Parents and gift shops want a summer toy that a child from three years can run alone: a standing astronaut robot that blows a steady stream of soap bubbles from its helmet, plays music and shows a light. The child switches each of the three separately. A parent fills the toy while it stands, sees how full it is, and changes ordinary household batteries.

Children carry such a toy by a cord, lay it on its face, drop it and poke the moving parts. With its cap on, it must not drip in any position, and soapy water must stay away from the batteries. It is sold in two colour schemes from the same tooling. EN 71-1 and EN IEC 62115 apply, and the batteries may be reached only with a tool.

The maker is a toy moulder with hand assembly. Its moulds have no unscrewing cores and at most two side slides, and its assemblers cannot adjust or match parts.

| Target | Value |
|---|---|
| Yearly volume | 100,000 |
| Size over everything | at most 190 high, 140 wide, 130 mm deep |
| Mass with batteries, without liquid | at most 400 g |
| Liquid held | at least 50 ml |
| Running time, everything on | 1.5 h per set of batteries |
| Stands without tipping | on a 10° slope, facing any way |
| Force to work a control | at most 3 N, wherever it is pressed |
| Moving parts jammed | power off within 1 s |
| Fall onto a hard floor | 850 mm, nothing opens |
| Factory cost | at most 5 euros |

# The design

**Soapy water in a toy that lies on its face**

The no-drip demand decides more than any other. The usual bubble toy dips a wand in an open tray, which is cheap but empties itself when the toy falls over. I keep the liquid in a closed tank low in the trunk and pump a little of it up to a ring in the helmet. What the ring doesn't use runs back.

The tank is 60.6 x 49.5 mm outside, with 1.4 mm walls. Up to the filler's mouth it holds 57.8 x 46.7 x 23.6 mm, or 64 ml, and about 60 ml once corners, draft and fittings are taken off. The filler is a clear elbow that stands upright behind the backpack, so the toy is filled standing and the level shows. Its mouth lies 0.65 mm below the underside of the tank's lid once that is welded on, so an overfilled tank spills there before it rises into the return tube. The return port doubles as the vent, and a 4 mm steel ball shuts it when the toy is upside down.

A tube pump suits this liquid. It has no wet shaft seal, and the lift is only about 110 mm, or 11 mbar. Two rollers squeeze a silicone tube of 1.6 mm bore on a 7 mm radius. One turn sweeps 2.0 mm² x 44 mm = 88 mm³, so 125 rpm gives 11 ml a minute, and about 9 after what the rollers themselves displace.

**Opening a film without dipping**

The film ring has a 9.6 mm bore, a wet trough round it and one fixed bar from the rim toward the centre. A turning arm picks up liquid from the trough, passes 0.15 mm over the bar, and draws a film open as it leaves it. Air comes from an 8.2 mm chimney that ends 1.1 mm below the ring. Because the chimney is narrower than the ring and doesn't touch it, what runs off the ring falls into the cup around it and not down the air duct.

A few drops stay in trough and cup after use, and from an open mouth they would run out when the toy is laid down. A soft silicone stopper therefore closes the helmet's mouth, at the price of another moulding. Its stem is 10.3 mm across for a 10 mm hole, a small bead holds it from behind, and it is hollow to clear the wiper's hub.

A child will hold that arm with a finger. Its slit hub therefore only grips the plain 2 mm shaft and should slip at about 20 mN m, an estimate to be tested.

**One motor, three speeds**

The fan wants thousands of turns a minute, the pump about a hundred, the wiper about one a second. Two motors would make the layout easy, but the 5 euro aim speaks against a second motor with its leads and switching. I take one 130-size motor with a shaft out of both ends: fan on one, worm on the other.

At 9,000 rpm a 28 mm fan has a rim speed of 13.2 m/s. Half of ρu² is about 100 Pa, which is what I plan for at the ring. The worm drives a 24-tooth wheel, whose 10-tooth pinion drives the 30-tooth pump gear: 72:1, or 125 rpm. A 28-tooth take-off gear and a 12:24 crown stage bring the wiper to 67 rpm.

I estimate up to 20 mN m at the pump while both rollers pinch. Through 72:1 and a worm train of about 40% efficiency, the motor sees 20 / 72 / 0.4 = 0.7 mN m. That equals its rated torque before the fan takes its share. Stall is 2.9 mN m, so it won't stop, and for most of each turn only one roller pinches. Still, with the fan added the motor runs above its rating while both pinch: its heat has to be measured, and a stronger motor fitted if it runs hot.

The gears are acetal and nylon of module 0.5, greased; three of them run on 2 mm steel pins held at both ends. The case keeps water from gears and motor, with its cooling slots underneath, and an O-ring seals the wiper shaft where it enters the duct. Collars round the screws locate the case halves and the pump's cover, so nobody has to set the pump's gap.

The whole engine goes in the helmet and the neck below it. In the chest it would need a long air duct, and the liquid would have to be kept out of it. The helmet is a dome 85 mm across, which brings the toy to 170 mm.

**Batteries, and staying upright**

With everything on, the toy draws about 0.8 A, so 1.5 h takes 1.2 Ah. AAA cells don't give that. Three C cells of about 65 g would bring the toy to 310 - 69 + 195 = 436 g, over the limit. Three AA cells it is, in a bay in the backpack, above the tank and behind walls of its own that keep drips off. Ribs beside each contact keep the flat end of a reversed cell off the metal. The door hooks in at the top and closes with a captive M3 screw in a brass insert.

Those cells sit well behind the legs. I put the centre of gravity about 14 mm behind the ankles and 85 mm up. With a heel as short as the 24 mm toe, the toy would tip at atan(10/85) = 7°. A 32 mm heel gives atan(18/85) = 12°.

**A body that needs no paint**

The suit is two ABS shells with 2 mm walls, parted through arms and legs. The front is a straight pull; the back needs two slides, for the cord's eyes. Painted trim would cost labour in both colour schemes, so hands, shoulder pads and boots are separate coloured mouldings. Each has an eye that lies on one of the six bosses where the shells are screwed together, so the trim needs no screws of its own. At 100,000 a year nearly everything is injection moulded. The cell contacts are stamped, the wiper shaft is cut from wire and knurled, and the flat seals are die cut. The dome is polycarbonate for falls, and snaps into the collar by four barbs. The filler cap has three lugs instead of a full thread, moulded through windows, so it needs no unscrewing core.

Each button presses a 1.6 N tactile switch through a rubber bumper. The stroke is 1.4 mm and the switch closes at 0.55. Pressed at the end where a leg stops on the board, the middle still sinks at least half the stroke, 0.7 mm.

**Leads and order of work**

Supply, motor, speaker and lamp each have a two-pin plug of a different series, so none fits the wrong socket. Leads to the rear shell carry 90 mm of slack, so it can be held aside while they are plugged in. The controller reads the motor's current and switches off after half a second over 0.8 A; a resettable fuse backs it up.

The engine is built first: motor, shafts and gears drop into the lower case from above, then the upper case, tube, rollers and pump cover go on. Nozzle, ring and wiper follow. The engine is screwed under the collar with the dome, and the tank is piped to it in the open. The front shell lies on its face and takes buttons, board, head and tank from above, then the trim. The rear shell closes it with six screws, the filler neck is cemented in, and cap, stopper, cells and door come last. The owner only changes cells, fills the tank and works the stopper.

**Check against the brief**

- Size: met, 170 high of 190 and about 125 wide of 140. Depth from the chin to the cap's grip is 47.5 + 69.8 = 117 mm of 130.
- Mass: met, about 310 g of 400 by estimate.
- Liquid: met, about 60 ml for at least 50.
- Running time: to be tested. 1.2 Ah at 0.8 A leaves an AA cell little margin.
- Slope: 12° backward by estimate, the worst direction; to be tested.
- Control force: 1.6 N at each button's switch; off-centre presses and the main slide switch on the back to be tested.
- Jam: a stalled motor is switched off after 0.5 s, to be tested. Missed for the wiper: when held it only slips, and the power stays on. Before release the controller must be able to sense that the arm has stopped and switch off within 1 s, which adds a sensor and its cost. The sensor has to watch the arm itself, because the shaft turns on inside the slipping hub; how it can do that in the wet cup has to be worked out.
- Fall of 850 mm: to be tested, above all the dome's barbs, the door's hooks and the stopper's bead.
- No drips: to be tested for the few drops left in trough and cup after use. The stopper shuts the mouth with (10.3 - 10) / 2 = 0.15 mm of squeeze all round; whether the drops it holds back then find a way out through the air duct has to be tested. To be tested for the tank: upside down it relies on a ball on a plastic seat, and lying down on the 2 mm return port being the only open way out. Missed with the stopper out: face down, the drops run out and a running pump adds more. That needs a tilt switch and a mouth that shuts itself.
- Batteries behind a tool: met by the screw. Soapy water kept off them, and both standards: to be tested.
- Cost: not costed, which must be done before release. One motor, unpainted trim and simple moulds serve it.
- Steady bubbles: to be tested, at about one film a second, 100 Pa and 9 ml a minute.
- Carrying: the eyes are drawn; the cord's length and fastening have to be settled under EN 71-1, and the eyes pull-tested.

The model still lacks several things needed before release: the sensor for a stopped wiper arm, the tilt switch and self-shutting mouth, the cord, and the controller with its fuses, which so far are only circuit notes.

Weak spots that stay open: the pump squeezes its tube by only about a seventh once the play is taken up, which spares the motor but leaves little reserve for a thin tube; the thinnest wall that still seals has to be worked out and specified. The wiper's gap can grow to 0.3 mm when its shaft lifts, and films must be tried at that gap. The stopper is loose while the toy blows: it can be lost, and at 17 mm across it is small enough for a younger child to choke on, so the pack has to warn of it, and the buyer must be asked about a tether. The board isn't coated, so it depends on the tank and tubes staying tight, and on no drops reaching it through the air duct or the gaps round the buttons; if drip tests wet it, it needs a coating.

design.py (build123d, millimetres) builds the pieces and their assembly, and ends with product, the parts list, where each made piece names the folder of its shop programs. Its other words: bodies: what moves as one, the first standing still; joins: how the copies of a body hold; joints: a tree, each at 0 in the pose drawn; holds_by: the pair that keeps a setting, or hand, or load; flexible: thin and springy; stops: copies that meet at the end of a range; couples: gears, screws, belts and cables; followers: pushed along until they touch; cables: drawn only; order: each copy with the way it comes from, and how far; show: about six seconds of the product at work; set: formed after fitting; comes_out: pulls right out; tube: a soft hose that may be pinched shut; bends: pressed aside as the other moves; yearly: how many are made in a year; spec: the ratings, loads, sizes and flows of such a product; drives: what moves each axis. Part 1 of 3:

FILE: design.py
"""Bubble-blowing astronaut toy: one motor turns a fan, a tube pump and a film wiper in the helmet."""

import math
from functools import cache

from build123d import *


DRAFT, LEAST_DRAFT = 1, 0.6  # degrees: on moulded walls, and on ribs, bosses and bores
GAP = 0.2  # between mouldings that lie in one another

# Suit. A half shell is built lying down: x across, y the height, z the depth from the seam.
WALL = 2.0
LEAN = 0.03  # slope of the sculpted sides at the seam
TONGUE, TONGUE_H = 0.9, 1.5  # stepped seam
# Rows: height, x from, x to, depth
BELLY = [(29.5, -2, 2, 8, 0.6), (31.5, -6, 6, 15, 0.6), (35, -11, 11, 21, 0.6), (40.5, -18, 18, 26.5, 0.6), (45, -27, 27, 29.5, 0.6), (49.5, -34.5, 34.5, 32, 0.6),
         (54.5, -37, 37, 34, 0.62), (62, -38, 38, 35, 0.63), (70, -37.6, 37.6, 34.6, 0.65), (82, -36.6, 36.6, 32.5, 0.68)]
VEST = [(77, -38.2, 38.2, 34.8, 0.7), (86, -38.2, 38.2, 35, 0.72), (96, -38.2, 38.2, 34.4, 0.72), (108, -37.5, 37.5, 32.5, 0.7)]
LEG = [(2.8, 6, 33.1, 14.8, 0.58), (12, 3.2, 35.6, 16.8, 0.58), (19, 1.8, 37.6, 18.3, 0.6), (27, 1.1, 38.7, 20, 0.6), (36, 1, 39.3, 22.3, 0.6), (45, 1, 38.2, 24.5, 0.6),
       (52, 1.5, 36.4, 25.5, 0.6), (60, 5, 31, 22, 0.6)]
CALF = 5  # the legs are this much deeper behind
ARM = [(50, 34.5, 52, 9.5, 0.66), (56, 33.5, 56.5, 12.3, 0.66), (63, 33, 61.4, 14.5, 0.66), (68, 33, 62, 15, 0.66), (76, 33, 61, 15, 0.66), (82, 33, 59.2, 14.6, 0.66),
       (90, 32.5, 56.6, 13.6, 0.66), (97, 32, 53, 12, 0.66), (103, 31.5, 48, 9.5, 0.66), (108, 31, 41.5, 6, 0.66)]
PAULDRON, PAULDRON_AT, PAULDRON_SLOPE = 1.2, (49, 74.5), 26.5  # step of the shoulder plate, and its lower edge
ARM_TAB = [(53, 78.5), (62.7, 81.3), (61.4, 87.5), (59, 91.2), (53, 91.2)]
ARM_TAB_DEEP = 6.5
WRIST_AT, WRIST_SLOPE = (47, 55.1), 9.5
SHOULDER_AT, SHOULDER_SLOPE = (49.6, 98.3), 41
NECK = [(45.7, 123), (47.3, 115), (47.5, 108), (47.2, 105.2), (45.5, 103.8), (33, 100)]  # radius and height of the neck ring
NECK_CUT_AT, NECK_CUT_SLOPE = (47.4, 106.4), 40.5  # where the shoulder pad tucks under it
NECK_BORE, NECK_SLOPE = 39.6, 0.15  # the lip that holds the collar
NECK_LINE, KNEE_LINE, SEAM_W, SEAM_DEEP = 117.3, 25, 0.8, 0.4
KNEE_BALL, KNEE_BALL_BACK = (37.7, 27.5, 5.2, 13), 5.6  # x, height, radius, depth
HIP_BALL = (27.8, 57, 5, 29)
STRUT = [(30.5, 32.9, 2.9, 16.4), (34, 31.7, 3.8, 19.8), (39, 30.3, 4.1, 22.2), (45, 29, 4.2, 24.6), (55, 27.6, 4, 26.6)]  # height, x, radius, depth
STRUT_CUFF = [(0, 0, 4.7, 12.4), (7.6, 0, 4.5, 20.6)]  # from the knee ball toward the strut
STRUT_CUFF_SLOPE = 42
CUFF, CUFF_H = 0.8, 2.4
CHEST_PLATE = [(-24, 93), (-24, 84.5), (-16.5, 77), (16.5, 77), (24, 84.5), (24, 93), (14, 95.5), (-14, 95.5)]
CHEST_DEEP, CHEST_CURVE = 38.3, 75
CHEST_BAR, CHEST_BAR_H = (97, 103), 2
CHEST_RIVETS, RIVET_R = [(18.8, 90.6), (18.3, 82)], 1.4
VEST_PANEL, VEST_DIMPLE = [(40, 87.3), (29.7, 86.3), (26.3, 77.3), (40, 77.3)], (28.7, 90.6)
VEST_CHANNEL, VEST_CHANNEL_DEEP = [(38.3, 89.5), (28.1, 88.4), (24.1, 77.8), (38.3, 77.8)], 0.5  # it runs round the side panel
BROW, BROW_R, BROW_DEEP = [(-14.2, 98), (-10.3, 115), (11.8, 115), (16.2, 98)], 1.5, 0.9  # the recess in the neck ring round each round button
BROW_YAW, BROW_FOOT, BROW_BEVEL = 29, 42, 35  # its outline is drawn this far round from the front, and this far from the neck's axis
CHIN_GROOVES, CHIN_GROOVE_W = (110.9, 113.5, 116.1), 14
BELLY_SLOTS, BELLY_SLOT = [(20.3, 70.5), (20.3, 65.1)], (5.6, 2.6, 35)  # length, width, slope
CODPIECE = [(30.5, -2.5, 2.5, 12, 0.75), (33, -7.5, 7.5, 21, 0.75), (37.8, -12.6, 12.6, 28, 0.75), (43, -10, 10, 33, 0.85), (48, -7.5, 7.5, 35, 0.9)]
CODPIECE_TOP, CODPIECE_SLOPE = (43, 33), 38  # its upper facet
KNEE_PAD, KNEE_PAD_H = [(11.2, 32.3), (11.8, 21), (14.5, 16.6), (27, 16.6), (30, 21), (31.8, 32.3)], 1.8
KNEE_DIMPLES = [(13.4, 29.2), (29, 29.2), (15.2, 20.6), (27, 20.6)]
ELBOW_STUD = (51.5, 67.3, 3.2, 16)

# Buttons
ROUND_AT, ROUND_D, ROUND_FACE, ROUND_YAW = (23.6, 103.6), 17, 33.8, 12
ROUND_RIM, ROUND_BOSS, ROUND_SEAT = 11.2, 26, 29.4
OVAL_H, OVAL, OVAL_FACE, OVAL_SEAT, OVAL_RIM = 73, (23.4, 13.4), 38.9, 35.6, 2
BUTTON_PLAY, BUTTON_PROUD, BUTTON_FLANGE = 0.25, 1.5, 1.2
BUTTON_KEY = 2.4  # on a round button's flange

# Boots, hands and shoulder pads: each hangs by an eye on one of the six screw bosses
BOOT_X, BOOT_W, BOOT_H, BOOT_R, TOE_R, TOE, HEEL = 19.5, 27.6, 9.6, 8.8, 11.5, 24, 32  # the heel, which keeps the toy upright on a slope
BOOT_TAPER = 6
HAND = [(0, -10.1, 9.3, 10, 0.74), (4, -10, 8.4, 9.8, 0.74), (8, -9.9, 6.8, 9.3, 0.72), (12, -9.8, 3.8, 8, 0.7), (14.6, -9.7, 0.6, 6, 0.68), (16.2, -9.5, -3.6, 3.2, 0.66)]
PAD = [(0, -7.4, 8.4, 10.5, 0.72), (2, -7, 7.9, 10, 0.7), (3.6, -6.5, 6.2, 8.2, 0.66), (4.6, -5.4, 3.4, 5.2, 0.6), (5, -3, 0.4, 2, 0.56)]
KNUCKLE, KNUCKLE_H = (8.9, 10, 11.5), 0.8  # the plate on the back of the hand: outer edge, width, end
SOLE_RIBS = (-10, 0, 12)
TRIM_WALL = 1.5
EYE_W, EYE_T, EYE_REACH, BOSS_D, BOSS_LEAD_IN, WELL_D = 9.2, 2.2, 8.5, 5.4, 0.6, 5.4

# Helmet
HEAD_Z, DOME_R, DOME_WALL = 127.5, 42.5, 1.8
OUTLET_RISE, LAMP_RISE = 55, 27.5  # degrees above the horizontal
COLLAR_R, COLLAR_Z = 46.1, 122.2
COLLAR_TAB = (12.4, 9.4, 119)  # width at the top and at the bottom, lower edge
COLLAR_BAND, COLLAR_STEP, COLLAR_CROWN, TAB_BACK, TAB_R, TAB_TOP = 123.8, 0.4, 43.2, 45.4, 46.8, 123.2
DOME_SEAT, BARB, BARB_Z, BARB_W = 124.7, 0.65, 126, 8  # four barbs hold the dome
SKIRT_WALL, FOOT_R, FOOT_Z, FOOT_W = 1.5, 41.8, (118.1, 119.95), 12  # four feet hook under the neck lip
OUTLET_D, DISH_D, MOUTH_D, MOUTH_Z = 25, 19, 10, 36.9
LAMP_OVAL, LAMP_DROP, LED_D, LED_FLANGE = (8.6, 13), 2.3, 5, 33.6
CUP_R, CUP_WALL, CUP_TOP = 13, 1.4, 35.5  # the nozzle's drip cup, measured along the outlet from the helmet's centre
FOAM_R, FOAM_T, FOAM_SQUEEZE = (10, CUP_R + 0.1), 2.5, 0.9  # the seal between cup and bezel
FOAM_SEAT = CUP_TOP + FOAM_T - FOAM_SQUEEZE
BEZEL_R, LENS_FLANGE = CUP_R + 1.4, (-6, 6, -8.2, 2.2)  # what lies behind the dome
STOPPER_HEAD, STOPPER_GRIP, STOPPER_HOLLOW = 8.4, (4, 46), 3  # the soft stopper in the helmet's mouth: radius of its head; radius and end of its grip; radius of the room over the wiper's hub
STOPPER_SQUEEZE, STOPPER_BEAD = 0.15, 0.4  # how far its stem and its bead stand over the mouth's radius
MOUNT_X, MOUNT_Y, MOUNT_Z, MOUNT_H = 34.2, -2.2, 123, 8  # the engine's two screws
SMALL_SCREW, SHELL_SCREW, DOOR_SCREW = (2.3, 7), (2.6, 10), (3, 6)  # diameter and length
SMALL_PILOT, SHELL_PILOT, SMALL_CLEAR, SHELL_CLEAR = 1.84, 2.08, 2.6, 2.9  # their holes

# Board, lying in the front shell's frame
BOARD_DEEP, BOARD_T = 22, 1.6
TACT_H, TACT_TRAVEL, TACT_PLAY = 5, 0.25, 0.3
BUMPER, OVERTRAVEL = (3, 2), 0.85  # rubber on each stem takes up the overtravel, so that a button pressed at its edge still closes the switch
STROKE = TACT_PLAY + TACT_TRAVEL + OVERTRAVEL
STEM_END = BOARD_DEEP + TACT_H + TACT_PLAY + BUMPER[1]
BUTTON_LEG = 7.4  # from the stem to the legs that stop on the board
BOARD_OUTLINE = [(-16, 68), (16, 68), (28, 92), (28, 113), (-28, 113), (-28, 92)]
BOARD_CORNER, BOARD_HOLE = 2, 2.7
BOARD_SCREWS = [(-11, 96.5), (11, 96.5), (0, 84.5)]
SWITCHES = [(-ROUND_AT[0], ROUND_AT[1]), ROUND_AT, (0, OVAL_H)]  # music, light, bubbles
SWITCH_TURNS = (-90, 90, 0)
SOCKETS = {"supply": (-10, 79.5), "motor": (-18.5, 88), "speaker": (10, 79.5), "lamp": (18.5, 88)}
# Each lead has a series of its own, so that no plug fits another socket: pitch, length, width, height, height with the plug, hole
SERIES = {"supply": (2.5, 7.4, 5.75, 7, 9.8, 1),  # JST XH
          "motor": (2, 5.9, 4.5, 6, 8, 0.75),  # JST PH
          "speaker": (1.5, 4.5, 3.5, 4.5, 5.6, 0.7),  # JST ZH
          "lamp": (1.25, 4.25, 3.2, 4.2, 5.2, 0.5)}  # Molex PicoBlade

# Backpack, in the rear shell's frame
PACK, PACK_DEEP, PACK_R, PACK_EDGE = (35.4, 34, 119.3), 48, 7, 3.5  # half width, bottom, top
PACK_IN = PACK_DEEP - WALL
CELL_D, CELL_L, CELL_PITCH = 14.3, 50.3, 14.7  # IEC LR6
BAY_H, BAY_X, BAY_FLOOR, BAY_WALL = 91.5, 27.9, 31.3, 1.6
BAY_HALF, CELL_DEEP = 1.5 * CELL_PITCH, BAY_FLOOR + CELL_D / 2
DOOR_T, DOOR_LAP, DOOR_HOOKS, DOOR_SCREW_H, DOOR_SEAT, DOOR_SWING = 1.6, 1, (-15, 15), 64, 43.8, 24
HOOK_W, HOOK_REACH, DOOR_CLEAR, DOOR_HEAD, WASHER = 6, 2.8, 3.4, 45.6, (6, 0.5)
INSERT_D, INSERT_L = 4, 4  # M3 brass insert
CONTACT_T, CONTACT_W, CONTACT_H, TAG_W, TAG_L = 0.5, 6, 12, 3.2, 5
GUARD = 0.8  # ribs stand this proud of each plate: the pip of an LR6, 1 mm or more, reaches it, and the flat end doesn't
RIBBON_W, RIBBON_T, RIBBON_TAIL = 8, 0.2, 28  # it lifts the cells out
CONTACT_R, TAG_HOLE, TAG_HOLE_AT, TAG_BEND = 0.4, 1, 1.6 - TAG_L, 0.5
SPRING_D, SPRING_WIRE, SPRING_COILS, SPRING_FREE = 5.5, 0.5, 4, 8.5
SPRING_FITTED = 2 * (BAY_X - CONTACT_T) - CELL_L
SPEAKER_AT, SPEAKER_OPEN, GRILLE_PITCH, GRILLE_SLOTS = (-16.5, 52.6), 24, 3.4, 6
SWITCH_AT, SWITCH_BODY, SWITCH_TRAVEL, SWITCH_PINS, LEVER = (3.6, 44.6), (12.7, 6.9, 8), 4, 4.7, (4, 3, 4)  # it slides up and down
VENTS, CORD_EYE = (111, 114.2, 117.4), (38, 106.5, 38)  # heights of the slots; x, height and depth of the eyes

# Speaker
SPEAKER_D = 28  # outside diameter
SPEAKER_H = 5  # depth over all
SPEAKER_RIM = 2  # width of the gasket on the rim
SPEAKER_RIM_H = 0.6  # gasket thickness
SPEAKER_TRAY = 2.6  # basket depth, rim to floor
SPEAKER_FLOOR = 22  # diameter of the basket's floor
SPEAKER_CUP = 13.5  # magnet cup diameter
SPEAKER_VENT = 2.2  # vents in the floor

# Tank
TANK_X, TANK_Y, TANK_Z, TANK_WALL = 30.3, (-16.5, 33), (40, 66), 1.4
DIRECTOR, PILOT = (0.6, 0.35, 35), (0.1, 1.8)  # the ridge that melts in the ultrasonic weld: foot, height, slope; the play and depth of the lid's pilot
SUCTION_Y, RETURN_AT, BALL_D, BALL_Z, BALL_LIFT = 15, (0, 10), 4, 63.5, 1.6
BALL_SEAT = BALL_Z + BALL_LIFT + BALL_D / 2 * math.sqrt(2)  # tip of the cone that the ball shuts
CAGE_SLOT = 2.4  # the ball's cage is slotted up to the lid, so that the air leaves by the return until the tank is full
FEED_TUBE, RETURN_TUBE = (3.2, 1.6), (5, 3)  # outside and bore
FEED_BARB, FEED_NIPPLE, RETURN_NIPPLE = (2.7, 1), (3, 1), (4.2, 2)  # outside and bore
NIPPLE_L, BARB_L, RIDGE = 6, 4.5, 0.2  # nipples along a mould's pull are plain and long; only barbs that are parted lengthwise have a ridge

# Filler: a clear neck, upright behind the backpack and below the cell door, in which the level is read
FILLER_AT, FILLER_Y, FILLER_END = (21, 49.5), 59.4, 65  # where its leg passes the backpack; the neck's axis; the height of its mouth
FILLER_LEG, FILLER_FLANGE, FILLER_KEY, FILLER_SEAT = (13, 10.4), (16.6, 1.4), (2, 1.2), 39.4  # outside and bore; diameter and thickness; width and height; depth of the leg's end
FILLER_D, FILLER_PITCH, FILLER_BORE = 16, 2.5, 11.6
THREAD_START, THREAD_TURNS, THREAD_LAND, THREAD_DEEP, THREAD_OVERLAP = 60.2, 1.5, 0.7, 0.9, 0.7
CAP_LUGS, CAP_LUG = (90, 210, 330), 70  # the cap's thread is three lugs, so that it leaves a plain mould: where each begins, and its length in degrees
CAP_D, CAP_SKIRT, CAP_WALL, GASKET_T, GASKET_SQUEEZE = 19.6, 6.5, 1.6, 1.5, 0.25

# Engine, with its origin at the helmet's centre, y along the outlet and z square to the seam of its case
CASE_WALL, END_PLAY = 1.4, 0.15
MODULE, BACKLASH, SHIFT = 0.5, 0.1, 0.3
WHEEL_TEETH, PINION_TEETH, PUMP_TEETH, TAKE_OFF_TEETH, CROWN_PINION_TEETH, CROWN_TEETH = 24, 10, 30, 28, 12, 24
WORM_R, WORM_L, WHEEL_W, WHEEL_WAIST = 2.5, 9, 2.5, 5
MOTOR_Y, MOTOR_X = -14, -16  # its axis, and its front face
MOTOR_D, MOTOR_FLATS, MOTOR_L, MOTOR_BOSS, MOTOR_TAGS, SHAFT_D, MOTOR_SHAFT = 20.1, 15.1, 25, 6.1, 6.6, 2, (9, 11)  # 130 can; the rear end of its shaft is cut to order
MOTOR_RPM, MOTOR_TORQUE, MOTOR_STALL = 9000, 0.0007, 0.0029  # under load and stalled on three alkaline cells
MOTOR_PLAY, MOTOR_VENTS = 0.1, (5.5, 10, 14.5, 19)  # round the can; cooling slots, from its front face
PUMP_X = -MODULE * (PUMP_TEETH + TAKE_OFF_TEETH) / 2
WHEEL_Y = MOTOR_Y + WORM_R + MODULE * WHEEL_TEETH / 2
WHEEL_X = PUMP_X - math.sqrt((MODULE * (PINION_TEETH + PUMP_TEETH) / 2) ** 2 - WHEEL_Y ** 2)
FLOOR, CEILING, GEAR_Z, GEAR_TOP, PIN_END = -7.6, 10.3, (7.9, 10), 9.5, 11.2
GEAR_ROOM = [(-29.8, -18.5), (-19.5, -18.5), (-17.5, -24.6), (12.6, -24.6), (12.6, 8.9), (-22.5, 8.9), (-29.8, 1.6)]
FAN_X, FAN_D, FAN_BLADES, FAN_INLET = (14, 24.2), 28, 7, 15
DUCT_HALF, DUCT_Y, SPIGOT_D = 4.2, (10.3, 19.8), 11
CASE_SCREWS = [(-23.6, -23), (-14.5, 13.6), (28.6, 9), (3, -29)]
LOCATOR_D, LOCATOR_H, LOCATOR_PLAY = 3.8, 0.8, 0.1  # collars round the screws set the upper case on the lower, and the pump's cover on its track
LUG_W, LUG_T, LUG_LAND = 8.4, 3, 1.8
LEAD_NOTCH = (11.5, 1.4, 2.6)  # the motor's leads lie in the seam: x, width, depth
PIN_L, SHORT_PIN_L, PIN_BOSS, PIN_GRIP, PIN_SOCKET = 18, 12, 3.9, 2.9, 2.04
PRESS, RUN = 0.06, 0.12  # interference under a knurl, and running clearance, on the diameter
PUMP_R, PUMP_WRAP, PUMP_BEND, PUMP_END, PUMP_H = 7, 15, 10, -13, 5.8  # 9 ml a minute
ROLLER_D, ROLLER_PIN, PINCH = 5.2, 2.4, 1.05  # once the play is taken up, the tube's two walls are squeezed by about a seventh
ROTOR_R, LEAD_IN = 6.2, 0.4
ROLLER_WELL = 3.9  # a roller's ends are sunk as deep as its chamfers, so that the gates' scars clear cover and rotor
PUMP_Z = (PIN_END + GAP + 1, PIN_END + GAP + 1 + PUMP_H)  # the track's floor closes the socket of the worm wheel's pin
COVER_SCREWS = [(PUMP_X, PUMP_END - 0.6), (PUMP_X + 10, 6.6)]
COVER_EAR_R, COVER_EAR_T = 2.6, 2
FLANGE_D, FLANGE_T = 5.4, 1.2
SEAL, SEAL_Y, SEAL_GROOVE, SEAL_WALL = (2, 1), 10.6, (3.7, 1.35), 12.4  # O-ring on the wiper shaft: bore and cord; its place; its groove's diameter and width; the wall's face

# Film former, measured along the outlet
CUP_FLOOR, CUP_BASE, FEED_R, DRAIN_AT = 26.2, 1.2, 9, (0, -9.7)
CHIMNEY_R, CHIMNEY_TOP = (4.1, 5), 30.4  # it blows through the ring across an open gap, so that what runs off the ring falls into the cup
RING_Z, RING_TOP, RING_R, RING_FLARE = 31.5, 33.8, (4.8, 7.7), 6.1
TROUGH_R, TROUGH_Z, SPILL, SPILLS = (5.9, 6.9), 33, 0.4, 12
PEGS, PEG_D, EAR_R = (0, 135, 225), 2.9, 2.45  # the first is hollow and feeds the ring at its side, level with its centre
BAR_W, WICK = 1.8, (0.6, 0.4)  # the fixed bar on the low side, and the groove that wets it and the hub
WIPER_SHAFT, SHAFT_CHAMFER, CROWN_PAD = (3.4, 34.6), 0.2, 2.28
BEARING_TOP, HUB_PLAY = 29.4, 0.1  # the wiper is pushed down to the nozzle's bearing, and the crown gear's end play lifts it off
HUB_R, WIPER_HUB, WIPER_ARM, ARM_W, ARM_T = 2.1, (BEARING_TOP + HUB_PLAY, 36.3), RING_TOP + 0.15, 1.6, 1.3
CLUTCH, CLUTCH_L, CLUTCH_SLIT = 0.08, 2.2, (1, 3.6)  # the wiper's slit hub grips the plain shaft, and slips at about 20 N mm; further in, the shaft only guides it


def polar(radius, degrees, origin=(0, 0)):
    return origin[0] + radius * math.cos(math.radians(degrees)), origin[1] + radius * math.sin(math.radians(degrees))


def slope(degrees):
    return math.tan(math.radians(degrees))


def shape(points, radius=0):
    """A flat outline through points, with rounded corners."""
    with BuildSketch() as sketch:
        Polygon(*points, align=None)
        if radius:
            fillet(sketch.vertices(), radius)
    return sketch.face()


def plate(x0, x1, y0, y1, radius=0):
    return shape([(x0, y0), (x1, y0), (x1, y1), (x0, y1)], radius)


def oval(x, y, length, width, angle=0):
    with BuildSketch() as sketch:
        with Locations((x, y)):
            SlotOverall(length, width, rotation=angle)
    return sketch.face()


def grown(face, by):
    return Face(face.outer_wire().offset_2d(by, Kind.INTERSECTION)) if by else face


def drafted(face, z0, z1, angle=DRAFT):
    """The outline drawn from z0, where it has its size, to z1. A positive angle narrows it on the way."""
    root = Plane((0, 0, z0), x_dir=(1, 0, 0), z_dir=(0, 0, z1 - z0))
    with BuildPart() as prism:
        extrude(Pos(0, 0, z0) * face, abs(z1 - z0), dir=root.z_dir)
        if angle:
            draft([side for side in prism.faces() if abs(side.normal_at().Z) < 0.5], root, angle)
    return prism.solid()


def post(x, y, d, z0, z1, angle=0):
    """A round post or hole that is d across at z0."""
    at = Plane((x, y, z0), x_dir=(1, 0, 0), z_dir=(0, 0, z1 - z0))
    high = abs(z1 - z0)
    return Solid.make_cone(d / 2, d / 2 - high * slope(angle), high, at) if angle else Solid.make_cylinder(d / 2, high, at)


def block(x0, x1, y0, y1, z0, z1):
    return Solid.make_box(abs(x1 - x0), abs(y1 - y0), abs(z1 - z0), Plane((min(x0, x1), min(y0, y1), min(z0, z1))))


def turned(profile, x=0, y=0):
    """A profile of (radius, z) points turned about z. A point in a list is the middle of an arc."""
    loop = [*profile, profile[0]]
    with BuildPart() as part:
        with BuildSketch(Plane.XZ):
            with BuildLine():
                for k, (start, end) in enumerate(zip(loop, loop[1:])):
                    if isinstance(end, list):
                        ThreePointArc(start, tuple(end), loop[k + 2])
                    elif not isinstance(start, list):
                        Line(start, end)
            make_face()
        revolve(axis=Axis.Z)
    return Pos(x, y, 0) * part.solid()


def both(*solids):
    """Each solid and its twin on the other side."""
    return [*solids, *(s.mirror(Plane.YZ) for s in solids)]


def common(first, *others):
    with BuildPart() as shared:
        add(first)
        for other in others:
            add(other, mode=Mode.INTERSECT)
    return shared.part


def even(rows, count=12):
    """Rows at even steps, on curves that pass through the given ones and never overshoot them."""
    steps = [math.hypot(b[0] - a[0], max(abs(v - u) for u, v in zip(a[1:4], b[1:4]))) for a, b in zip(rows, rows[1:])]
    rates = [[(v - u) / h for u, v in zip(a, b)] for a, b, h in zip(rows, rows[1:], steps)]
    bends = [rates[0], *([2 * p * q / (p + q) if p * q > 0 else 0 for p, q in zip(a, b)] for a, b in zip(rates, rates[1:])), rates[-1]]
    out = []
    for i in range(count):
        s, k = i * sum(steps) / (count - 1), 0
        while k < len(steps) - 1 and s > steps[k]:
            s, k = s - steps[k], k + 1
        t, h = s / steps[k], steps[k]
        out.append([(1 + 2 * t) * (1 - t) ** 2 * a + t * (1 - t) ** 2 * h * p + t * t * (3 - 2 * t) * b + t * t * (t - 1) * h * q
                    for a, b, p, q in zip(rows[k], rows[k + 1], bends[k], bends[k + 1])])
    return out


def inset(rows, wall):
    """The rows of the surface that lies a wall's thickness further in."""
    out = []
    for k, row in enumerate(rows):
        a, b = rows[max(k - 1, 0)], rows[min(k + 1, len(rows) - 1)]
        x0, x1, deep = (wall * math.hypot(1, (b[i] - a[i]) / (b[0] - a[0])) for i in (1, 2, 3))
        out.append((row[0], row[1] + x0, row[2] - x1, row[3] - deep, row[4]))
    return [row for row in out if row[2] - row[1] > 1.5 and row[3] > 1]


def arch(height, x0, x1, deep, full, base, lean=LEAN):
    """The half outline of a limb at one height."""
    middle, half, side = (x0 + x1) / 2, (x1 - x0) / 2, full * (deep - base)
    poles = [(x0, base), (x0 + lean * side, base + side), (middle - full * half, deep), (middle + full * half, deep), (x1 - lean * side, base + side), (x1, base)]
    return Edge.make_bspline([(x, height, z) for x, z in poles], [0, 0, 0, 0, 0.5, 0.5, 1, 1, 1, 1], 3)


def limb(rows, wall=0, base=0):
    """Half a limb, lofted through its rows from the depth base outward."""
    arches = [arch(*row, base) for row in even(inset(even(rows, 24), wall))]
    return Solid.make_loft([Wire([a, Edge.make_line(a @ 1, a @ 0)]) for a in arches])


def knob(rows, wall=0):
    """A rounded cap along z, lofted through whole outlines."""
    arches = [arch(*row, 0, 0) for row in even([row for row in inset(even(rows, 24), wall) if row[0] < rows[-1][0] + 0.01 - 0.8 * wall], 9)]
    return Rot(90, 0, 0) * Solid.make_loft([Wire([a, a.mirror(Plane.XY)]) for a in arches])


def ridge(rows):
    """A round-backed rib through rows of height, x, radius and depth."""
    wires = []
    for height, x, r, deep in rows:
        foot = r + LEAN * deep
        spots = [(x - foot, height, 1), (x - r, height, deep - r), (x, height, deep), (x + r, height, deep - r), (x + foot, height, 1)]
        wires.append(Wire([Edge.make_line(*spots[:2]), Edge.make_three_point_arc(*spots[1:4]), Edge.make_line(*spots[3:]), Edge.make_line(spots[4], spots[0])]))
    return Solid.make_loft(wires)


def ball(x, y, r, deep, wall=0, base=0):
    # A ball on a drafted stem, so that the shell leaves its mould
    r, deep = r - wall, deep - wall
    return turned([(0, base), (r + slope(DRAFT) * (deep - r), base), (r, deep - r), list(polar(r, 45, (0, deep - r))), (0, deep)], x, y)


def depth_of(solid, x, y):
    """How far out the solid's surface lies over that point."""
    return max(point.Z for point, _ in solid.find_intersection_points(Axis((x, y, 0), (0, 0, 1))))


def softened(solid, radius):
    """The solid with the rim of its outermost face rounded."""
    top = max(solid.faces(), key=lambda face: face.area * face.normal_at().Z)
    return solid.fillet(radius, top.outer_wire().edges())


def frame(at, degrees):
    """A frame on the suit, turned in the plane of the seam."""
    return Location((*at, 0), (0, 0, degrees))


WRIST, SHOULDER = frame(WRIST_AT, WRIST_SLOPE), frame(SHOULDER_AT, -SHOULDER_SLOPE)
FLIP = Rot(0, 180, 0)


def legs(back):
    return [(h, x0, x1, deep + back * CALF * min(1, (LEG[-1][0] - h) / 25), full) for h, x0, x1, deep, full in LEG]


def boot_arch(by=0):
    """The opening of a trouser leg over its boot."""
    side = lambda height: BOOT_W / 2 + GAP + by - height * slope(BOOT_TAPER)
    top = BOOT_H + GAP + by
    outline = shape([(BOOT_X + way * side(height), height) for way, height in ((-1, -12), (1, -12), (1, top), (-1, top))], BOOT_R + GAP + by)
    return drafted(outline, -3, 30, -LEAST_DRAFT)


def neck_ring(wall=0, base=0):
    (top_r, top), upper, widest, lower, edge, (foot_r, foot) = NECK
    bore, lip = NECK_BORE - 1, top - 1.55 * wall
    crest = lip + NECK_SLOPE * (top_r - wall - bore)
    ring = turned([(0, crest), (bore, crest), (top_r - wall, lip), [upper[0] - wall, upper[1]], (widest[0] - wall, widest[1]),
                   [lower[0] - wall, lower[1] + wall * 0.5], (edge[0] - wall * 0.5, edge[1] + wall), (foot_r, foot + wall * 1.1), (0, foot + wall * 1.1)])
    tuck = frame(NECK_CUT_AT, NECK_CUT_SLOPE) * drafted(plate(-12, 12, -12, wall), -3, 30, -LEAST_DRAFT)
    return common(Rot(-90, 0, 0) * Rot(0, 0, 90) * ring, drafted(plate(-60, 60, 90, COLLAR_Z - 0.05 - 0.3 * wall), base, 60, LEAST_DRAFT)) - both(tuck)


@cache
def arm(wall=0, base=0):
    """The arm between its wrist and the seat of its shoulder pad."""
    with BuildPart() as part:
        add(limb(ARM, wall, base))
        if not wall:
            add(common(limb(ARM[2:], -PAULDRON), frame(PAULDRON_AT, PAULDRON_SLOPE) * drafted(plate(-40, 40, -4, 60), -1, 20, 14)))
        add(WRIST * drafted(plate(-30, 30, -20, wall), -3, 20, -LEAST_DRAFT), mode=Mode.SUBTRACT)
        add(SHOULDER * drafted(plate(-30, 30, -wall, 30), -3, 20, -LEAST_DRAFT), mode=Mode.SUBTRACT)
    return part.part


@cache
def suit(back, wall=0, base=0):
    """Half the suit as one solid, or with a wall the room in it."""
    with BuildPart() as part:
        add(limb(BELLY, wall, base))
        add(limb([(VEST[0][0] + wall, *VEST[0][1:]), *VEST[1:]], wall, base))
        add(neck_ring(wall, base))
        add(both(limb(legs(back), wall, base)))
        add(both(arm(wall, base)))
        if base:
            add(both(drafted(plate(32, 39, 55.5, 99), base, 8.5 - wall)))  # the way from the trunk into the arm
        add(both(ball(*KNEE_BALL[:3], KNEE_BALL_BACK if back else KNEE_BALL[3], wall, base)))
    return part.part


def seam_lines(back):
    """Shallow lines on the inner sides of the knees and along the sides of the neck ring."""
    knee = drafted(plate(0.5, 45, KNEE_LINE - SEAM_W / 2, KNEE_LINE + SEAM_W / 2), -1, 30, 0) - limb(legs(back), SEAM_DEEP, -2)
    knee -= drafted(plate(KNEE_PAD[0][0] + 1, 46, 20, 30), -2, 31, 0)
    neck = drafted(plate(37, 50, NECK_LINE - SEAM_W / 2, NECK_LINE + SEAM_W / 2), -1, 35, 0) - neck_ring(SEAM_DEEP, -2)
    return both(knee, neck)


@cache
def dressed(back):
    """The half suit with the trim that runs over the seam."""
    with BuildPart() as part:
        add(suit(back))
        add(both(common(limb(legs(back)[:4], -CUFF), boot_arch(CUFF_H))))
        add(both(softened(drafted(shape(ARM_TAB, 1.6), 0, ARM_TAB_DEEP, 2), 1.2)))
        add(seam_lines(back), mode=Mode.SUBTRACT)
    return part.part


ROUND_PLANE = Location((*ROUND_AT, ROUND_FACE), (0, ROUND_YAW, 0))


def scoop(wall=0):
    """The dish in the neck ring that a round button lies in."""
    flare = post(*ROUND_AT, 2 * (ROUND_RIM + wall) + 0.8, ROUND_FACE - 6, ROUND_FACE + 16, -11)
    return common(flare, ROUND_PLANE * block(-30, 30, -30, 30, -wall - 0.3, 30))


def chest_plate(wall=0):
    crown = Solid.make_cylinder(CHEST_CURVE - wall, 40, Plane((0, 66, CHEST_DEEP - CHEST_CURVE), x_dir=(0, 0, -1), z_dir=(0, 1, 0)))
    solid = common(drafted(grown(shape(CHEST_PLATE, 6), 3.6 - wall), 25, 40, 20), crown).solid()
    return solid if wall else softened(solid, 1.6)


def codpiece(wall=0):
    facet = Location((0, *CODPIECE_TOP), (-CODPIECE_SLOPE, 0, 0)) * block(-20, 20, -20, 20, -wall, 20)
    return limb(CODPIECE, wall, 3) - facet


@cache
def front_form():
    """The front of the suit with all its relief."""
    vest, chest = limb(VEST), chest_plate()
    knee_pad = softened(common(drafted(grown(shape(KNEE_PAD, 3), 1.8), 8, 26, 10), limb(LEG[:6], -KNEE_PAD_H)).solid(), 1)
    with BuildPart() as part:
        add(dressed(False))
        # Brows, and the channels round the side panels
        add(both(Rot(0, BROW_YAW, 0) * drafted(shape(BROW, BROW_R), BROW_FOOT, 48, -BROW_BEVEL) - neck_ring(BROW_DEEP)), mode=Mode.SUBTRACT)
        add(both(drafted(shape(VEST_CHANNEL, 1), 15, 36, 0) - limb(VEST, VEST_CHANNEL_DEEP)), mode=Mode.SUBTRACT)
        # Chest bar, side panels, chest plate and codpiece
        add(common(drafted(plate(-16, 16, CHEST_BAR[0] - 2, CHEST_BAR[1] + 4), 30, 38, 25), limb(VEST, -CHEST_BAR_H)))
        add(both(common(drafted(shape(VEST_PANEL, 1), 3, 33, 0), limb(VEST, -0.7))))
        add([chest, codpiece()])
        # Rims of the three buttons
        add(both(scoop()), mode=Mode.SUBTRACT)
        add(both(softened(common(post(*ROUND_AT, ROUND_BOSS, 12, 38, 5), ROUND_PLANE * block(-30, 30, -30, 30, -30, 0.5)).solid(), 1.2)))
        add(softened(drafted(oval(0, OVAL_H, OVAL[0] + 2 * OVAL_RIM, OVAL[1] + 2 * OVAL_RIM), OVAL_FACE, 29, -28), 1))
        # Struts from hip to knee, knee pads and elbow studs
        add(both(ridge(STRUT)))
        add(both(frame(KNEE_BALL[:2], STRUT_CUFF_SLOPE) * ridge(STRUT_CUFF)))
        add(both(ball(*HIP_BALL, 0, 12), knee_pad, softened(post(*ELBOW_STUD[:2], 2 * ELBOW_STUD[2] + 0.6, 11, ELBOW_STUD[3], 4), 0.8)))
        # Rivets and dimples
        add(both(*(ball(x, y, RIVET_R, depth_of(chest, x, y) + 0.7, 0, 32) for x, y in CHEST_RIVETS)))
        dimples = [(*VEST_DIMPLE, depth_of(vest, *VEST_DIMPLE)), *((x, y, depth_of(knee_pad, x, y)) for x, y in KNEE_DIMPLES)]
        add(both(*(Pos(x, y, z + 1.7) * Solid.make_sphere(2.1, Plane.ZX) for x, y, z in dimples)), mode=Mode.SUBTRACT)
        # Slots in the belly, grooves in the chin
        floor = limb(BELLY, 0.8)
        add(both(*(drafted(oval(x, y, *BELLY_SLOT), 26, 36, 0) - floor for x, y in BELLY_SLOTS)), mode=Mode.SUBTRACT)
        floor = neck_ring(0.6)
        add([drafted(oval(0, y, CHIN_GROOVE_W, 1.2), 45, 49, 0) - floor for y in CHIN_GROOVES], mode=Mode.SUBTRACT)
    return part.part


def eye_pin(root, way, length=10):
    return Solid.make_cylinder(BOSS_D / 2 + 0.1, length, Plane((0, -EYE_T, root + way * EYE_REACH), z_dir=(0, 1, 0)))


def eye(root, way):
    """A flat tab that stands from z = root, up or down, with a hole for a screw boss."""
    tab = drafted(plate(-EYE_W / 2, EYE_W / 2, -EYE_T / 2, EYE_T / 2), root, root + way * (EYE_REACH + EYE_W / 2), LEAST_DRAFT)
    tab = tab.fillet(3, tab.edges().filter_by(Axis.Y).sort_by(Axis.Z, reverse=way > 0)[:2])
    return tab - eye_pin(root, way)


def cap_with_eye(rows, *relief):
    web = drafted(plate(-EYE_W / 2, EYE_W / 2, -EYE_T / 2, EYE_T / 2), 0, 20, -LEAST_DRAFT)
    with BuildPart() as part:
        add([knob(rows), *relief])
        add(knob(rows, TRIM_WALL) - web, mode=Mode.SUBTRACT)
        add(eye(0, -1))
    return part.part


def make_hand():
    edge, wide, end = KNUCKLE
    return cap_with_eye(HAND, common(knob(HAND, -KNUCKLE_H), drafted(plate(0, edge, -wide / 2, wide / 2, 2), 1, end)))


def make_shoulder_pad():
    return cap_with_eye(PAD)


def loaf(wall=0):
    sole = plate(wall - BOOT_W / 2, BOOT_W / 2 - wall, wall - TOE, HEEL - wall, TOE_R - wall)
    return softened(drafted(sole, 0, BOOT_H - wall, BOOT_TAPER), BOOT_R - wall)


def make_boot():
    ribs = [drafted(plate(-20, 20, y - 0.5, y + 0.5), 0, BOOT_H, -LEAST_DRAFT) for y in SOLE_RIBS]
    with BuildPart() as boot:
        add(loaf())
        add(loaf(TRIM_WALL) - ribs, mode=Mode.SUBTRACT)
        add(eye(BOOT_H, 1))
    return boot.part


def button_stem(root, legs_at):
    """The stem that presses the switch, and the two legs that stop on the board."""
    return [post(0, 0, BUMPER[0], STEM_END, root, -LEAST_DRAFT), *(post(x, y, 2, BOARD_DEEP + STROKE, top, -LEAST_DRAFT) for x, y, top in legs_at)]


def round_cap(wall=0, base=ROUND_SEAT):
    crown = turned([(0, -12), (11, -12), (11, -0.4 - wall), [8, 1.4 - wall], (5, 2.3 - wall), (0, 2.3 - wall)])
    return common(post(0, 0, ROUND_D - 2 * wall, base, 40, DRAFT), Location((0, 0, ROUND_FACE), (0, ROUND_YAW, 0)) * crown)


def make_round_button():
    back, rim = ROUND_SEAT - BUTTON_FLANGE, ROUND_D / 2 + BUTTON_FLANGE
    with BuildPart() as button:
        with BuildSketch(Plane.XY.offset(back)):  # flange and key
            Circle(rim)
            with Locations((-rim, 0)):
                Rectangle(BUTTON_KEY, BUTTON_KEY)
        extrude(amount=BUTTON_FLANGE)
        add(round_cap())
        add(round_cap(1.4, back - 1), mode=Mode.SUBTRACT)
        add(button_stem(ROUND_FACE + 1.6, [(0, y, ROUND_SEAT - 0.2) for y in (-BUTTON_LEG - 0.9, BUTTON_LEG + 0.9)]))
    return button.part


def make_oval_button():
    back, top = OVAL_SEAT - BUTTON_FLANGE, OVAL_FACE + BUTTON_PROUD
    with BuildPart() as button:
        with BuildSketch(Plane.XY.offset(back)):  # flange
            SlotOverall(OVAL[0] + 2 * BUTTON_FLANGE, OVAL[1] + 2 * BUTTON_FLANGE)
        extrude(amount=BUTTON_FLANGE)
        add(softened(drafted(oval(0, 0, *OVAL), OVAL_SEAT, top), 1.4))
        add(drafted(oval(0, 0, OVAL[0] - 2.8, OVAL[1] - 2.8), back, top - 1.5), mode=Mode.SUBTRACT)
        add(button_stem(top - 1, [(x, 0, top - 1) for x in (-BUTTON_LEG, BUTTON_LEG)]))
    return button.part


def sector(profile, width, degrees, angle=0):
    """A piece of a ring, width long, with its middle at that angle; its ends may have draft."""
    return Rot(0, 0, degrees) * common(turned(profile), drafted(plate(0, 60, -width / 2, width / 2), 115, 130, angle))


def ring(r0, r1, z0, z1):
    return [(r0, z0), (r1, z0), (r1, z1), (r0, z1)]


BARB_ANGLES, FOOT_ANGLES = (0, 90, 180, 270), (45, 135, 225, 315)
SKIRT_R, COLLAR_BORE = NECK_BORE - GAP, DOME_R + 0.15


def collar_tab(by=0):
    """The outline of the collar's front tab, seen from the front."""
    top, bottom, low = COLLAR_TAB
    flare = (top - bottom) / 2 / (COLLAR_Z - low)
    widest = bottom / 2 + flare * (TAB_TOP - low)
    return grown(shape([(-bottom / 2, low), (bottom / 2, low), (widest, TAB_TOP), (-widest, TAB_TOP)]), by)


def foot_windows():
    low, high = FOOT_Z[1], DOME_SEAT + 1
    return [sector([(SKIRT_R, low), (FOOT_R + 0.1, low), (FOOT_R + 0.2, high), (SKIRT_R - 0.1, high)], FOOT_W + 0.2, a, -DRAFT) for a in FOOT_ANGLES]


def barb_pockets():
    r0, r1, z0, z1 = DOME_R - 0.6, DOME_R + BARB + 0.15, COLLAR_Z - 1, BARB_Z + 0.05
    return [sector([(r0 - 0.1, z0), (r1 + 0.1, z0), (r1, z1), (r0, z1)], BARB_W + 0.8, a, DRAFT) for a in BARB_ANGLES]


def mount_pilots():
    return both(post(MOUNT_X, MOUNT_Y, SHELL_PILOT + 0.08, MOUNT_Z, MOUNT_Z + MOUNT_H, LEAST_DRAFT))


def make_collar():
    inner = SKIRT_R - SKIRT_WALL
    with BuildPart() as collar:
        add(turned([(COLLAR_R, COLLAR_Z), (COLLAR_R, COLLAR_BAND), (COLLAR_R - COLLAR_STEP, COLLAR_BAND),
                    [(COLLAR_R + COLLAR_CROWN) / 2 + 0.1, (COLLAR_BAND + HEAD_Z) / 2 + 0.2], (COLLAR_CROWN, HEAD_Z), (COLLAR_BORE + 0.03, HEAD_Z),
                    (COLLAR_BORE - 0.03, DOME_SEAT), (inner, DOME_SEAT), (inner, MOUNT_Z), (inner + 0.1, FOOT_Z[0]),
                    (SKIRT_R - 0.2, FOOT_Z[0]), (SKIRT_R, FOOT_Z[1]), (SKIRT_R, COLLAR_Z)]))
        # Front tab, feet, and the pockets for the dome's barbs
        add(common(Plane.XZ * drafted(collar_tab(), TAB_BACK, 50, 0), post(0, 0, 2 * TAB_R, TAB_TOP + 1, 110, DRAFT)))
        add([sector(ring(SKIRT_R - 0.5, FOOT_R, *FOOT_Z), FOOT_W, a) for a in FOOT_ANGLES])
        add(foot_windows() + barb_pockets(), mode=Mode.SUBTRACT)
        # Bosses for the engine, each with a gusset to the ledge
        gusset = shape([(MOUNT_X, DOME_SEAT - 1), (DOME_IN - 0.5, DOME_SEAT - 1), (DOME_IN - 0.7, DOME_SEAT + 1.5), (MOUNT_X + 2, MOUNT_Z + MOUNT_H - 0.5), (MOUNT_X, MOUNT_Z + MOUNT_H - 0.5)])
        add(both(drafted(plate(MOUNT_X - 2.7, inner + 1, MOUNT_Y - 4.5, MOUNT_Y + 4.5, 1), MOUNT_Z, DOME_SEAT, 0), post(MOUNT_X, MOUNT_Y, 5.3, DOME_SEAT, MOUNT_Z + MOUNT_H, DRAFT)))
        add(both(common(Plane.XZ * drafted(gusset, -9, 9, 0), drafted(plate(MOUNT_X, DOME_R, MOUNT_Y - 0.9, MOUNT_Y + 0.9), DOME_SEAT - 1, MOUNT_Z + MOUNT_H, LEAST_DRAFT))))
        add(mount_pilots(), mode=Mode.SUBTRACT)
    return collar.part


OUTLET, LAMP = Rot(90 - OUTLET_RISE, 0, 0), Rot(90 - LAMP_RISE, 0, 0)  # z points out of the helmet
DOME_IN = DOME_R - DOME_WALL


def on_sphere(radius, r):
    return r, math.sqrt(radius ** 2 - r ** 2)


def lamp_oval(by=0):
    with BuildSketch() as sketch:
        Ellipse(LAMP_OVAL[0] / 2 + by, LAMP_OVAL[1] / 2 + by)
    return sketch.face()


def dome_holes():
    return [OUTLET * post(0, 0, OUTLET_D, 36, 46), LAMP * drafted(lamp_oval(), 39, 46, 0)]


def make_dome():
    """Its origin is the helmet's centre."""
    seat = DOME_SEAT - HEAD_Z
    barb = [(DOME_R - 1, DOME_SEAT), (DOME_R, DOME_SEAT), (DOME_R + BARB, BARB_Z - 0.4), (DOME_R + BARB, BARB_Z), (DOME_R - 1, BARB_Z)]
    with BuildPart() as dome:
        add(Rot(0, 0, 110) * turned([(DOME_IN, seat), (DOME_R, seat), (DOME_R, 0), list(polar(DOME_R, 45)), (0, DOME_R), (0, DOME_IN), list(polar(DOME_IN, 45)), (DOME_IN, 0)]))
        add([Pos(0, 0, -HEAD_Z) * sector(barb, BARB_W, a) for a in BARB_ANGLES])
        add(dome_holes(), mode=Mode.SUBTRACT)
    return dome.part


def make_outlet_bezel():
    """Along the outlet, from the helmet's centre."""
    edge, socket, dish, mouth = OUTLET_D / 2 - 0.05, CUP_R + 0.17, DISH_D / 2, MOUTH_D / 2
    rim, glue, skirt = on_sphere(DOME_R, edge)[1], DOME_IN - 0.03, CUP_TOP - 2
    with BuildPart() as bezel:
        add(turned([(mouth, MOUTH_Z), (dish - 0.3, rim - 1.8), (dish + 0.1, rim - 2), (edge - 0.5, rim + 0.1), (edge, rim), on_sphere(glue, edge), list(on_sphere(glue, socket + 0.3)),
                    on_sphere(glue, BEZEL_R), (BEZEL_R, MOUTH_Z), (BEZEL_R - 0.05, skirt), (socket + 0.45, skirt), (socket + 0.05, skirt + 0.5), (socket, FOAM_SEAT), (FOAM_R[0], FOAM_SEAT), (mouth, MOUTH_Z - 1)]))
    return bezel.part


def make_cup_seal():
    """Self-adhesive closed-cell foam, at its free thickness."""
    with BuildPart() as seal:
        with BuildSketch():
            Circle(FOAM_R[1])
            Circle(FOAM_R[0], mode=Mode.SUBTRACT)
        extrude(amount=FOAM_T)
    return seal.part


def make_mouth_stopper():
    """Along the outlet, from the helmet's centre. Its stem is squeezed in the bezel's mouth, and its bead holds behind it."""
    mouth, back, face, roof = MOUTH_D / 2, MOUTH_Z - 1, MOUTH_Z + 2.6, MOUTH_Z + 0.4
    stem, tip, (grip, top) = mouth + STOPPER_SQUEEZE, WIPER_ARM + ARM_T + 0.3, STOPPER_GRIP
    with BuildPart() as stopper:
        add(turned([(0, roof), (STOPPER_HOLLOW, roof), (STOPPER_HOLLOW, tip), (mouth - 0.2, tip), (mouth + STOPPER_BEAD, back - 0.1), (mouth + STOPPER_BEAD, back), (stem, back), (stem, MOUTH_Z + 0.1),
                    (STOPPER_HEAD, MOUTH_Z + 0.1 + (STOPPER_HEAD - stem) * slope(25)), (STOPPER_HEAD - 0.2, face), (grip, face), (grip - 0.1, top - 0.6), (grip - 0.7, top), (0, top)]))
    return stopper.part


def globe(radius):
    return Solid.make_sphere(radius, Plane.ZX.rotated((0, 180, 0)))


def make_lamp_lens():
    """Along the lamp's radius, from the helmet's centre."""
    with BuildPart() as lens:
        add(common(drafted(lamp_oval(-0.05), 38, 44, 0), globe(DOME_R)) - globe(DOME_IN + 0.02))
        add(common(drafted(plate(*LENS_FLANGE, 3), 36, 42), globe(DOME_IN - 0.03)) - globe(DOME_IN - 1.2))
        add(common(drafted(lamp_oval(-0.05), 38, DOME_IN + 0.5, 0), block(*LENS_FLANGE, 38, 44)) - globe(DOME_IN - 0.5))
        add(post(0, -LAMP_DROP, LED_D + 2.3, DOME_IN + 0.5, LED_FLANGE + 1, LEAST_DRAFT))
        add(drafted(lamp_oval(-0.8), DOME_R - 0.8, 44, 0), mode=Mode.SUBTRACT)
        add(post(0, -LAMP_DROP, LED_D + 0.12, LED_FLANGE, 44), mode=Mode.SUBTRACT)
    return lens.part


PAST = -1.6  # a room starts this far over the seam
RIGHT_BOSSES = [tuple((SHOULDER * Pos(0, -EYE_REACH)).position)[:2], tuple((WRIST * Pos(0, EYE_REACH)).position)[:2], (BOOT_X, BOOT_H + EYE_REACH)]
BOSSES = [(way * x, y) for x, y in RIGHT_BOSSES for way in (1, -1)]
BOSS_END, WELL_FLOOR = EYE_T / 2 + GAP, 2


def seam_band(wall, z0, z1):
    """A slab with the suit's outline at the seam, drawn in by wall."""
    faces = [f for f in suit(False, wall).faces() if f.geom_type == GeomType.PLANE and abs(f.center().Z) < 1e-3]
    return common([Solid.extrude(Pos(0, 0, z0) * face, (0, 0, z1 - z0)) for face in faces], block(-70, 70, 13.5, 118.6, -5, 5))


def eye_slots():
    slot = block(-EYE_W / 2 - GAP, EYE_W / 2 + GAP, -3.5, 3.5, -3, BOSS_END)
    return both(SHOULDER * slot, WRIST * slot)


def neck_bore(by=0):
    return Solid.make_cylinder(NECK_BORE + by, 8, Plane((0, COLLAR_Z - 3.5, 0), x_dir=(0, 0, -1), z_dir=(0, 1, 0)))


def tab_notch():
    return drafted(collar_tab(GAP / 2), NECK_BORE - 2, 50, -LEAST_DRAFT)


def button_seats(wall):
    """Rings that the round buttons' flanges bear on, and the room behind all three flanges."""
    rim = ROUND_D + 2 * (BUTTON_FLANGE + BUTTON_PLAY)
    rings = both(post(*ROUND_AT, ROUND_D + 3.6 + wall, ROUND_SEAT, 40, -DRAFT))
    flange = oval(0, OVAL_H, *(size + 2 * (BUTTON_FLANGE + BUTTON_PLAY) for size in OVAL))
    return rings, [*both(post(*ROUND_AT, rim, ROUND_SEAT, 10, -DRAFT)), drafted(flange, OVAL_SEAT, 25, -DRAFT)]


def button_holes():
    return [*both(post(*ROUND_AT, ROUND_D + 2 * BUTTON_PLAY, ROUND_SEAT, 40, -LEAST_DRAFT)), drafted(oval(0, OVAL_H, *(size + 2 * BUTTON_PLAY for size in OVAL)), OVAL_SEAT, 42, -LEAST_DRAFT)]


def front_room(wall=WALL):
    rings, flanges = button_seats(wall)
    with BuildPart() as room:
        add(suit(False, wall, PAST))
        add([chest_plate(wall), codpiece(wall), *both(ball(*HIP_BALL, wall, 12), ridge([(h, x, r - wall, deep - wall) for h, x, r, deep in STRUT[1:]]))])
        add(both(scoop(wall)), mode=Mode.SUBTRACT)
        add(rings, mode=Mode.SUBTRACT)
        add(flanges)
    return room.part

def front_fittings():
    """Screw bosses, board posts, the buttons' keyways and the ribs that hold the tank."""
    out = []
    for x, y in BOSSES:
        tip = BOSS_LEAD_IN - BOSS_END
        out += [post(x, y, BOSS_D, tip, 22, -LEAST_DRAFT), post(x, y, BOSS_D, tip, -BOSS_END, 45), drafted(plate(x - 4.2, x + 4.2, y - 0.55, y + 0.55), BOSS_END, 22, -LEAST_DRAFT)]
    out += [post(x, y, 4.8, BOARD_DEEP, 40, -LEAST_DRAFT) for x, y in BOARD_SCREWS]
    key_x = ROUND_AT[0] - ROUND_D / 2 - BUTTON_FLANGE - BUTTON_PLAY
    out += both(*(drafted(plate(key_x - 1.2, key_x, ROUND_AT[1] + y, ROUND_AT[1] + y + 1.2), ROUND_SEAT - 2.4, ROUND_SEAT + 0.5, 0) for y in (1.4, -2.6)))
    (front, _), (low, high) = TANK_Y, TANK_Z
    ribs = [(low - 5, low - 0.1, 10), (low - 1, low + 9, -front), (high + TANK_WALL + 0.15, high + 5, 12)]
    cheek = shape([(TANK_X + 0.9, 0.5), (38, 0.5), (38, 28), (TANK_X - 0.4, 28), (TANK_X - 0.1, 2.5)])
    out += both(common(Plane.XZ * drafted(cheek, -60, -40, 0), drafted(plate(29, 39, low + 9.5, low + 10.6), 0, 29, -LEAST_DRAFT)))
    return out + both(*(drafted(plate(21.5 + 0.05 * k, 22.7 - 0.05 * k, h0, h1), z, 34, -LEAST_DRAFT) for k, (h0, h1, z) in enumerate(ribs)))


def make_front_shell():
    room = front_room()
    with BuildPart() as shell:
        add(front_form())
        # The seam's tongue stops short of the crotch and the wrists
        add(seam_band(WALL - TONGUE, -TONGUE_H, 0) - [block(-5, 5, 27, 38, -3, 1), *both(block(30, 44, 50.5, 58, -3, 1))])
        add(room - front_fittings(), mode=Mode.SUBTRACT)
        # Openings for collar, boots, hands, shoulder pads and buttons
        add([neck_bore(), *both(boot_arch()), *eye_slots(), tab_notch()], mode=Mode.SUBTRACT)
        add(button_holes(), mode=Mode.SUBTRACT)
        # Pilot holes
        add([post(x, y, SHELL_PILOT + 0.08, -BOSS_END, min(depth_of(room, x, y), SHELL_SCREW[1] + 0.5), LEAST_DRAFT) for x, y in BOSSES], mode=Mode.SUBTRACT)
        add([post(x, y, SMALL_PILOT + 0.06, BOARD_DEEP, BOARD_DEEP + SMALL_SCREW[1] + 2, LEAST_DRAFT) for x, y in BOARD_SCREWS], mode=Mode.SUBTRACT)
    return shell.part


def backpack(wall=0):
    half, low, high = PACK
    return softened(drafted(plate(wall - half, half - wall, low + wall, high - wall, PACK_R - wall), 3, PACK_DEEP - wall, 1.1), PACK_EDGE - wall)


def cell_bay(wall=0):
    """The room for the cells, or with a wall the box round it."""
    return drafted(plate(-BAY_X - wall, BAY_X + wall, BAY_H - BAY_HALF - wall, BAY_H + BAY_HALF + wall), BAY_FLOOR - wall, PACK_DEEP + 1, -0.6 if not wall else -1.5)


def door_outline(by=0):
    with BuildSketch() as sketch:
        with Locations((0, BAY_H)):
            RectangleRounded(2 * (BAY_X + DOOR_LAP + by), 2 * (BAY_HALF + DOOR_LAP + by), 1 + by)
        with Locations((0, DOOR_SCREW_H + 4)):
            SlotOverall(16.6 + 2 * by, 8.6 + 2 * by, rotation=90)
    return sketch.face()


def door_recess():
    return [drafted(door_outline(GAP), PACK_DEEP - DOOR_T, PACK_DEEP + 1, 0), post(0, DOOR_SCREW_H, 8.8, DOOR_SEAT, PACK_DEEP, -DRAFT)]


def hook_notches():
    """Each hook passes the wall of the bay and catches under the backpack's face."""
    top, seat, half = BAY_H + BAY_HALF, PACK_DEEP - DOOR_T, HOOK_W / 2 + 0.3
    return ([block(x - half, x + half, top - 1, top + DOOR_LAP + GAP, seat - 2.6, seat + 1) for x in DOOR_HOOKS],
            [drafted(plate(x - half, x + half, top + DOOR_LAP + GAP, top + HOOK_REACH + 0.6), PACK_IN, BAY_FLOOR - 3, -LEAST_DRAFT) for x in DOOR_HOOKS])


def rear_room(wall=WALL):
    with BuildPart() as room:
        add(suit(True, wall, PAST))
        add(backpack(wall))
        add(cell_bay(wall * BAY_WALL / WALL), mode=Mode.SUBTRACT)
        add(post(0, DOOR_SCREW_H, 9 + 1.3 * wall, DOOR_SEAT - 0.7 * wall, PACK_DEEP, -DRAFT), mode=Mode.SUBTRACT)
        add(post(0, DOOR_SCREW_H, 4 + 1.7 * wall, TANK_Y[1] + GAP + WALL - wall, DOOR_SEAT, -DRAFT), mode=Mode.SUBTRACT)
        add([post(x, y, WELL_D + 1.3 * wall, BOSS_END + WALL - wall, 30, -DRAFT) for x, y in BOSSES], mode=Mode.SUBTRACT)
    return room.part


def rear_fittings():
    """The ring for the speaker, the pocket for the switch, and the rails that slide under the tank."""
    (x, y), (long, wide, _) = SWITCH_AT, SWITCH_BODY
    speaker = turned([(SPEAKER_D / 2 + 0.1, PACK_IN - 2.4), (SPEAKER_D / 2 + 1.2, PACK_IN - 2.4), (SPEAKER_D / 2 + 1.2, PACK_IN + 1), (SPEAKER_D / 2 + 0.1, PACK_IN + 1)], *SPEAKER_AT)
    seat = grown(plate(x - wide / 2, x + wide / 2, y - long / 2, y + long / 2), 0.15)
    switch = drafted(plate(x - wide / 2 - 1.35, x + wide / 2 + 1.35, PACK[1] + 1, y + long / 2 + 1.35), PACK_IN - 5, PACK_IN + 1, -LEAST_DRAFT) - drafted(seat, PACK_IN, PACK_IN - 6, -LEAST_DRAFT)
    rail = drafted(plate(26.9, 28.1, PACK[1], TANK_Z[0] - 0.2), 21, PACK_DEEP, -LEAST_DRAFT)
    return [speaker, switch, *both(rail.chamfer(1, None, rail.edges().group_by(Axis.Z)[0].sort_by(Axis.Y)[-1:]))]


CONTACTS = [(1, -0.5, 2), (1, 1, 1), (-1, -1, 1), (-1, 0.5, 2)]  # end of the bay, middle in cell pitches, cells that it touches
CELLS = [(-1, -1), (1, 0), (-1, 1)]  # the end at which each cell's spring sits, and its row


def contact_slots():
    """Lips that hold the plates to the ends of the bay, guards against a reversed cell, ribs between the cells, and the holes for the plates' tags."""
    lips, holes, face = [], [], BAY_X - CONTACT_T - GUARD
    for end, middle, cells in CONTACTS:
        h, half = BAY_H + middle * CELL_PITCH, (CONTACT_W + (cells - 1) * CELL_PITCH) / 2
        for way in (1, -1):
            lips.append(block(end * (BAY_X - CONTACT_T - 0.1), end * face, h + way * (half - 0.6), h + way * (half + 0.5), BAY_FLOOR - 0.3, BAY_FLOOR + 2.7))
            lips.append(drafted(plate(*sorted((end * face, end * (BAY_X + 0.5))), *sorted((h + way * (half + 0.1), h + way * (half + 1.5)))), BAY_FLOOR - 0.3, CELL_DEEP + 3, LEAST_DRAFT))
        holes.append(block(end * BAY_X, end * (BAY_X - 1.2), h - TAG_W / 2 - 0.3, h + TAG_W / 2 + 0.3, BAY_FLOOR - 3, BAY_FLOOR + 0.1))
    for end, row in CELLS:  # a stop under each spring
        h = BAY_H + row * CELL_PITCH
        lips.append(block(end * (BAY_X - CONTACT_T - 0.1), end * (BAY_X - 3.4), h - 0.7, h + 0.7, BAY_FLOOR - 0.3, BAY_FLOOR + 2.7))
    ribs = [drafted(plate(RIBBON_W / 2 + 2, 20, h - 0.7, h + 0.7), BAY_FLOOR - 0.3, BAY_FLOOR + 3.4, 2) for h in (BAY_H - CELL_PITCH / 2, BAY_H + CELL_PITCH / 2)]
    return lips + both(*ribs), holes


def bay_hollows():
    """The ribbon's bed, and a cross in the floor at each cell's plus end."""
    bed = drafted(plate(-RIBBON_W / 2 - 0.5, RIBBON_W / 2 + 0.5, BAY_H - BAY_HALF - 2 * RIBBON_T, BAY_H + BAY_HALF - 0.5), BAY_FLOOR - RIBBON_T, PACK_DEEP, -LEAST_DRAFT)
    return [bed, *(Pos(-end * 19, BAY_H + row * CELL_PITCH, 0) * Rot(0, 0, turn) * block(-2.5, 2.5, -0.5, 0.5, BAY_FLOOR - 0.3, BAY_FLOOR + 1) for end, row in CELLS for turn in (0, 90))]
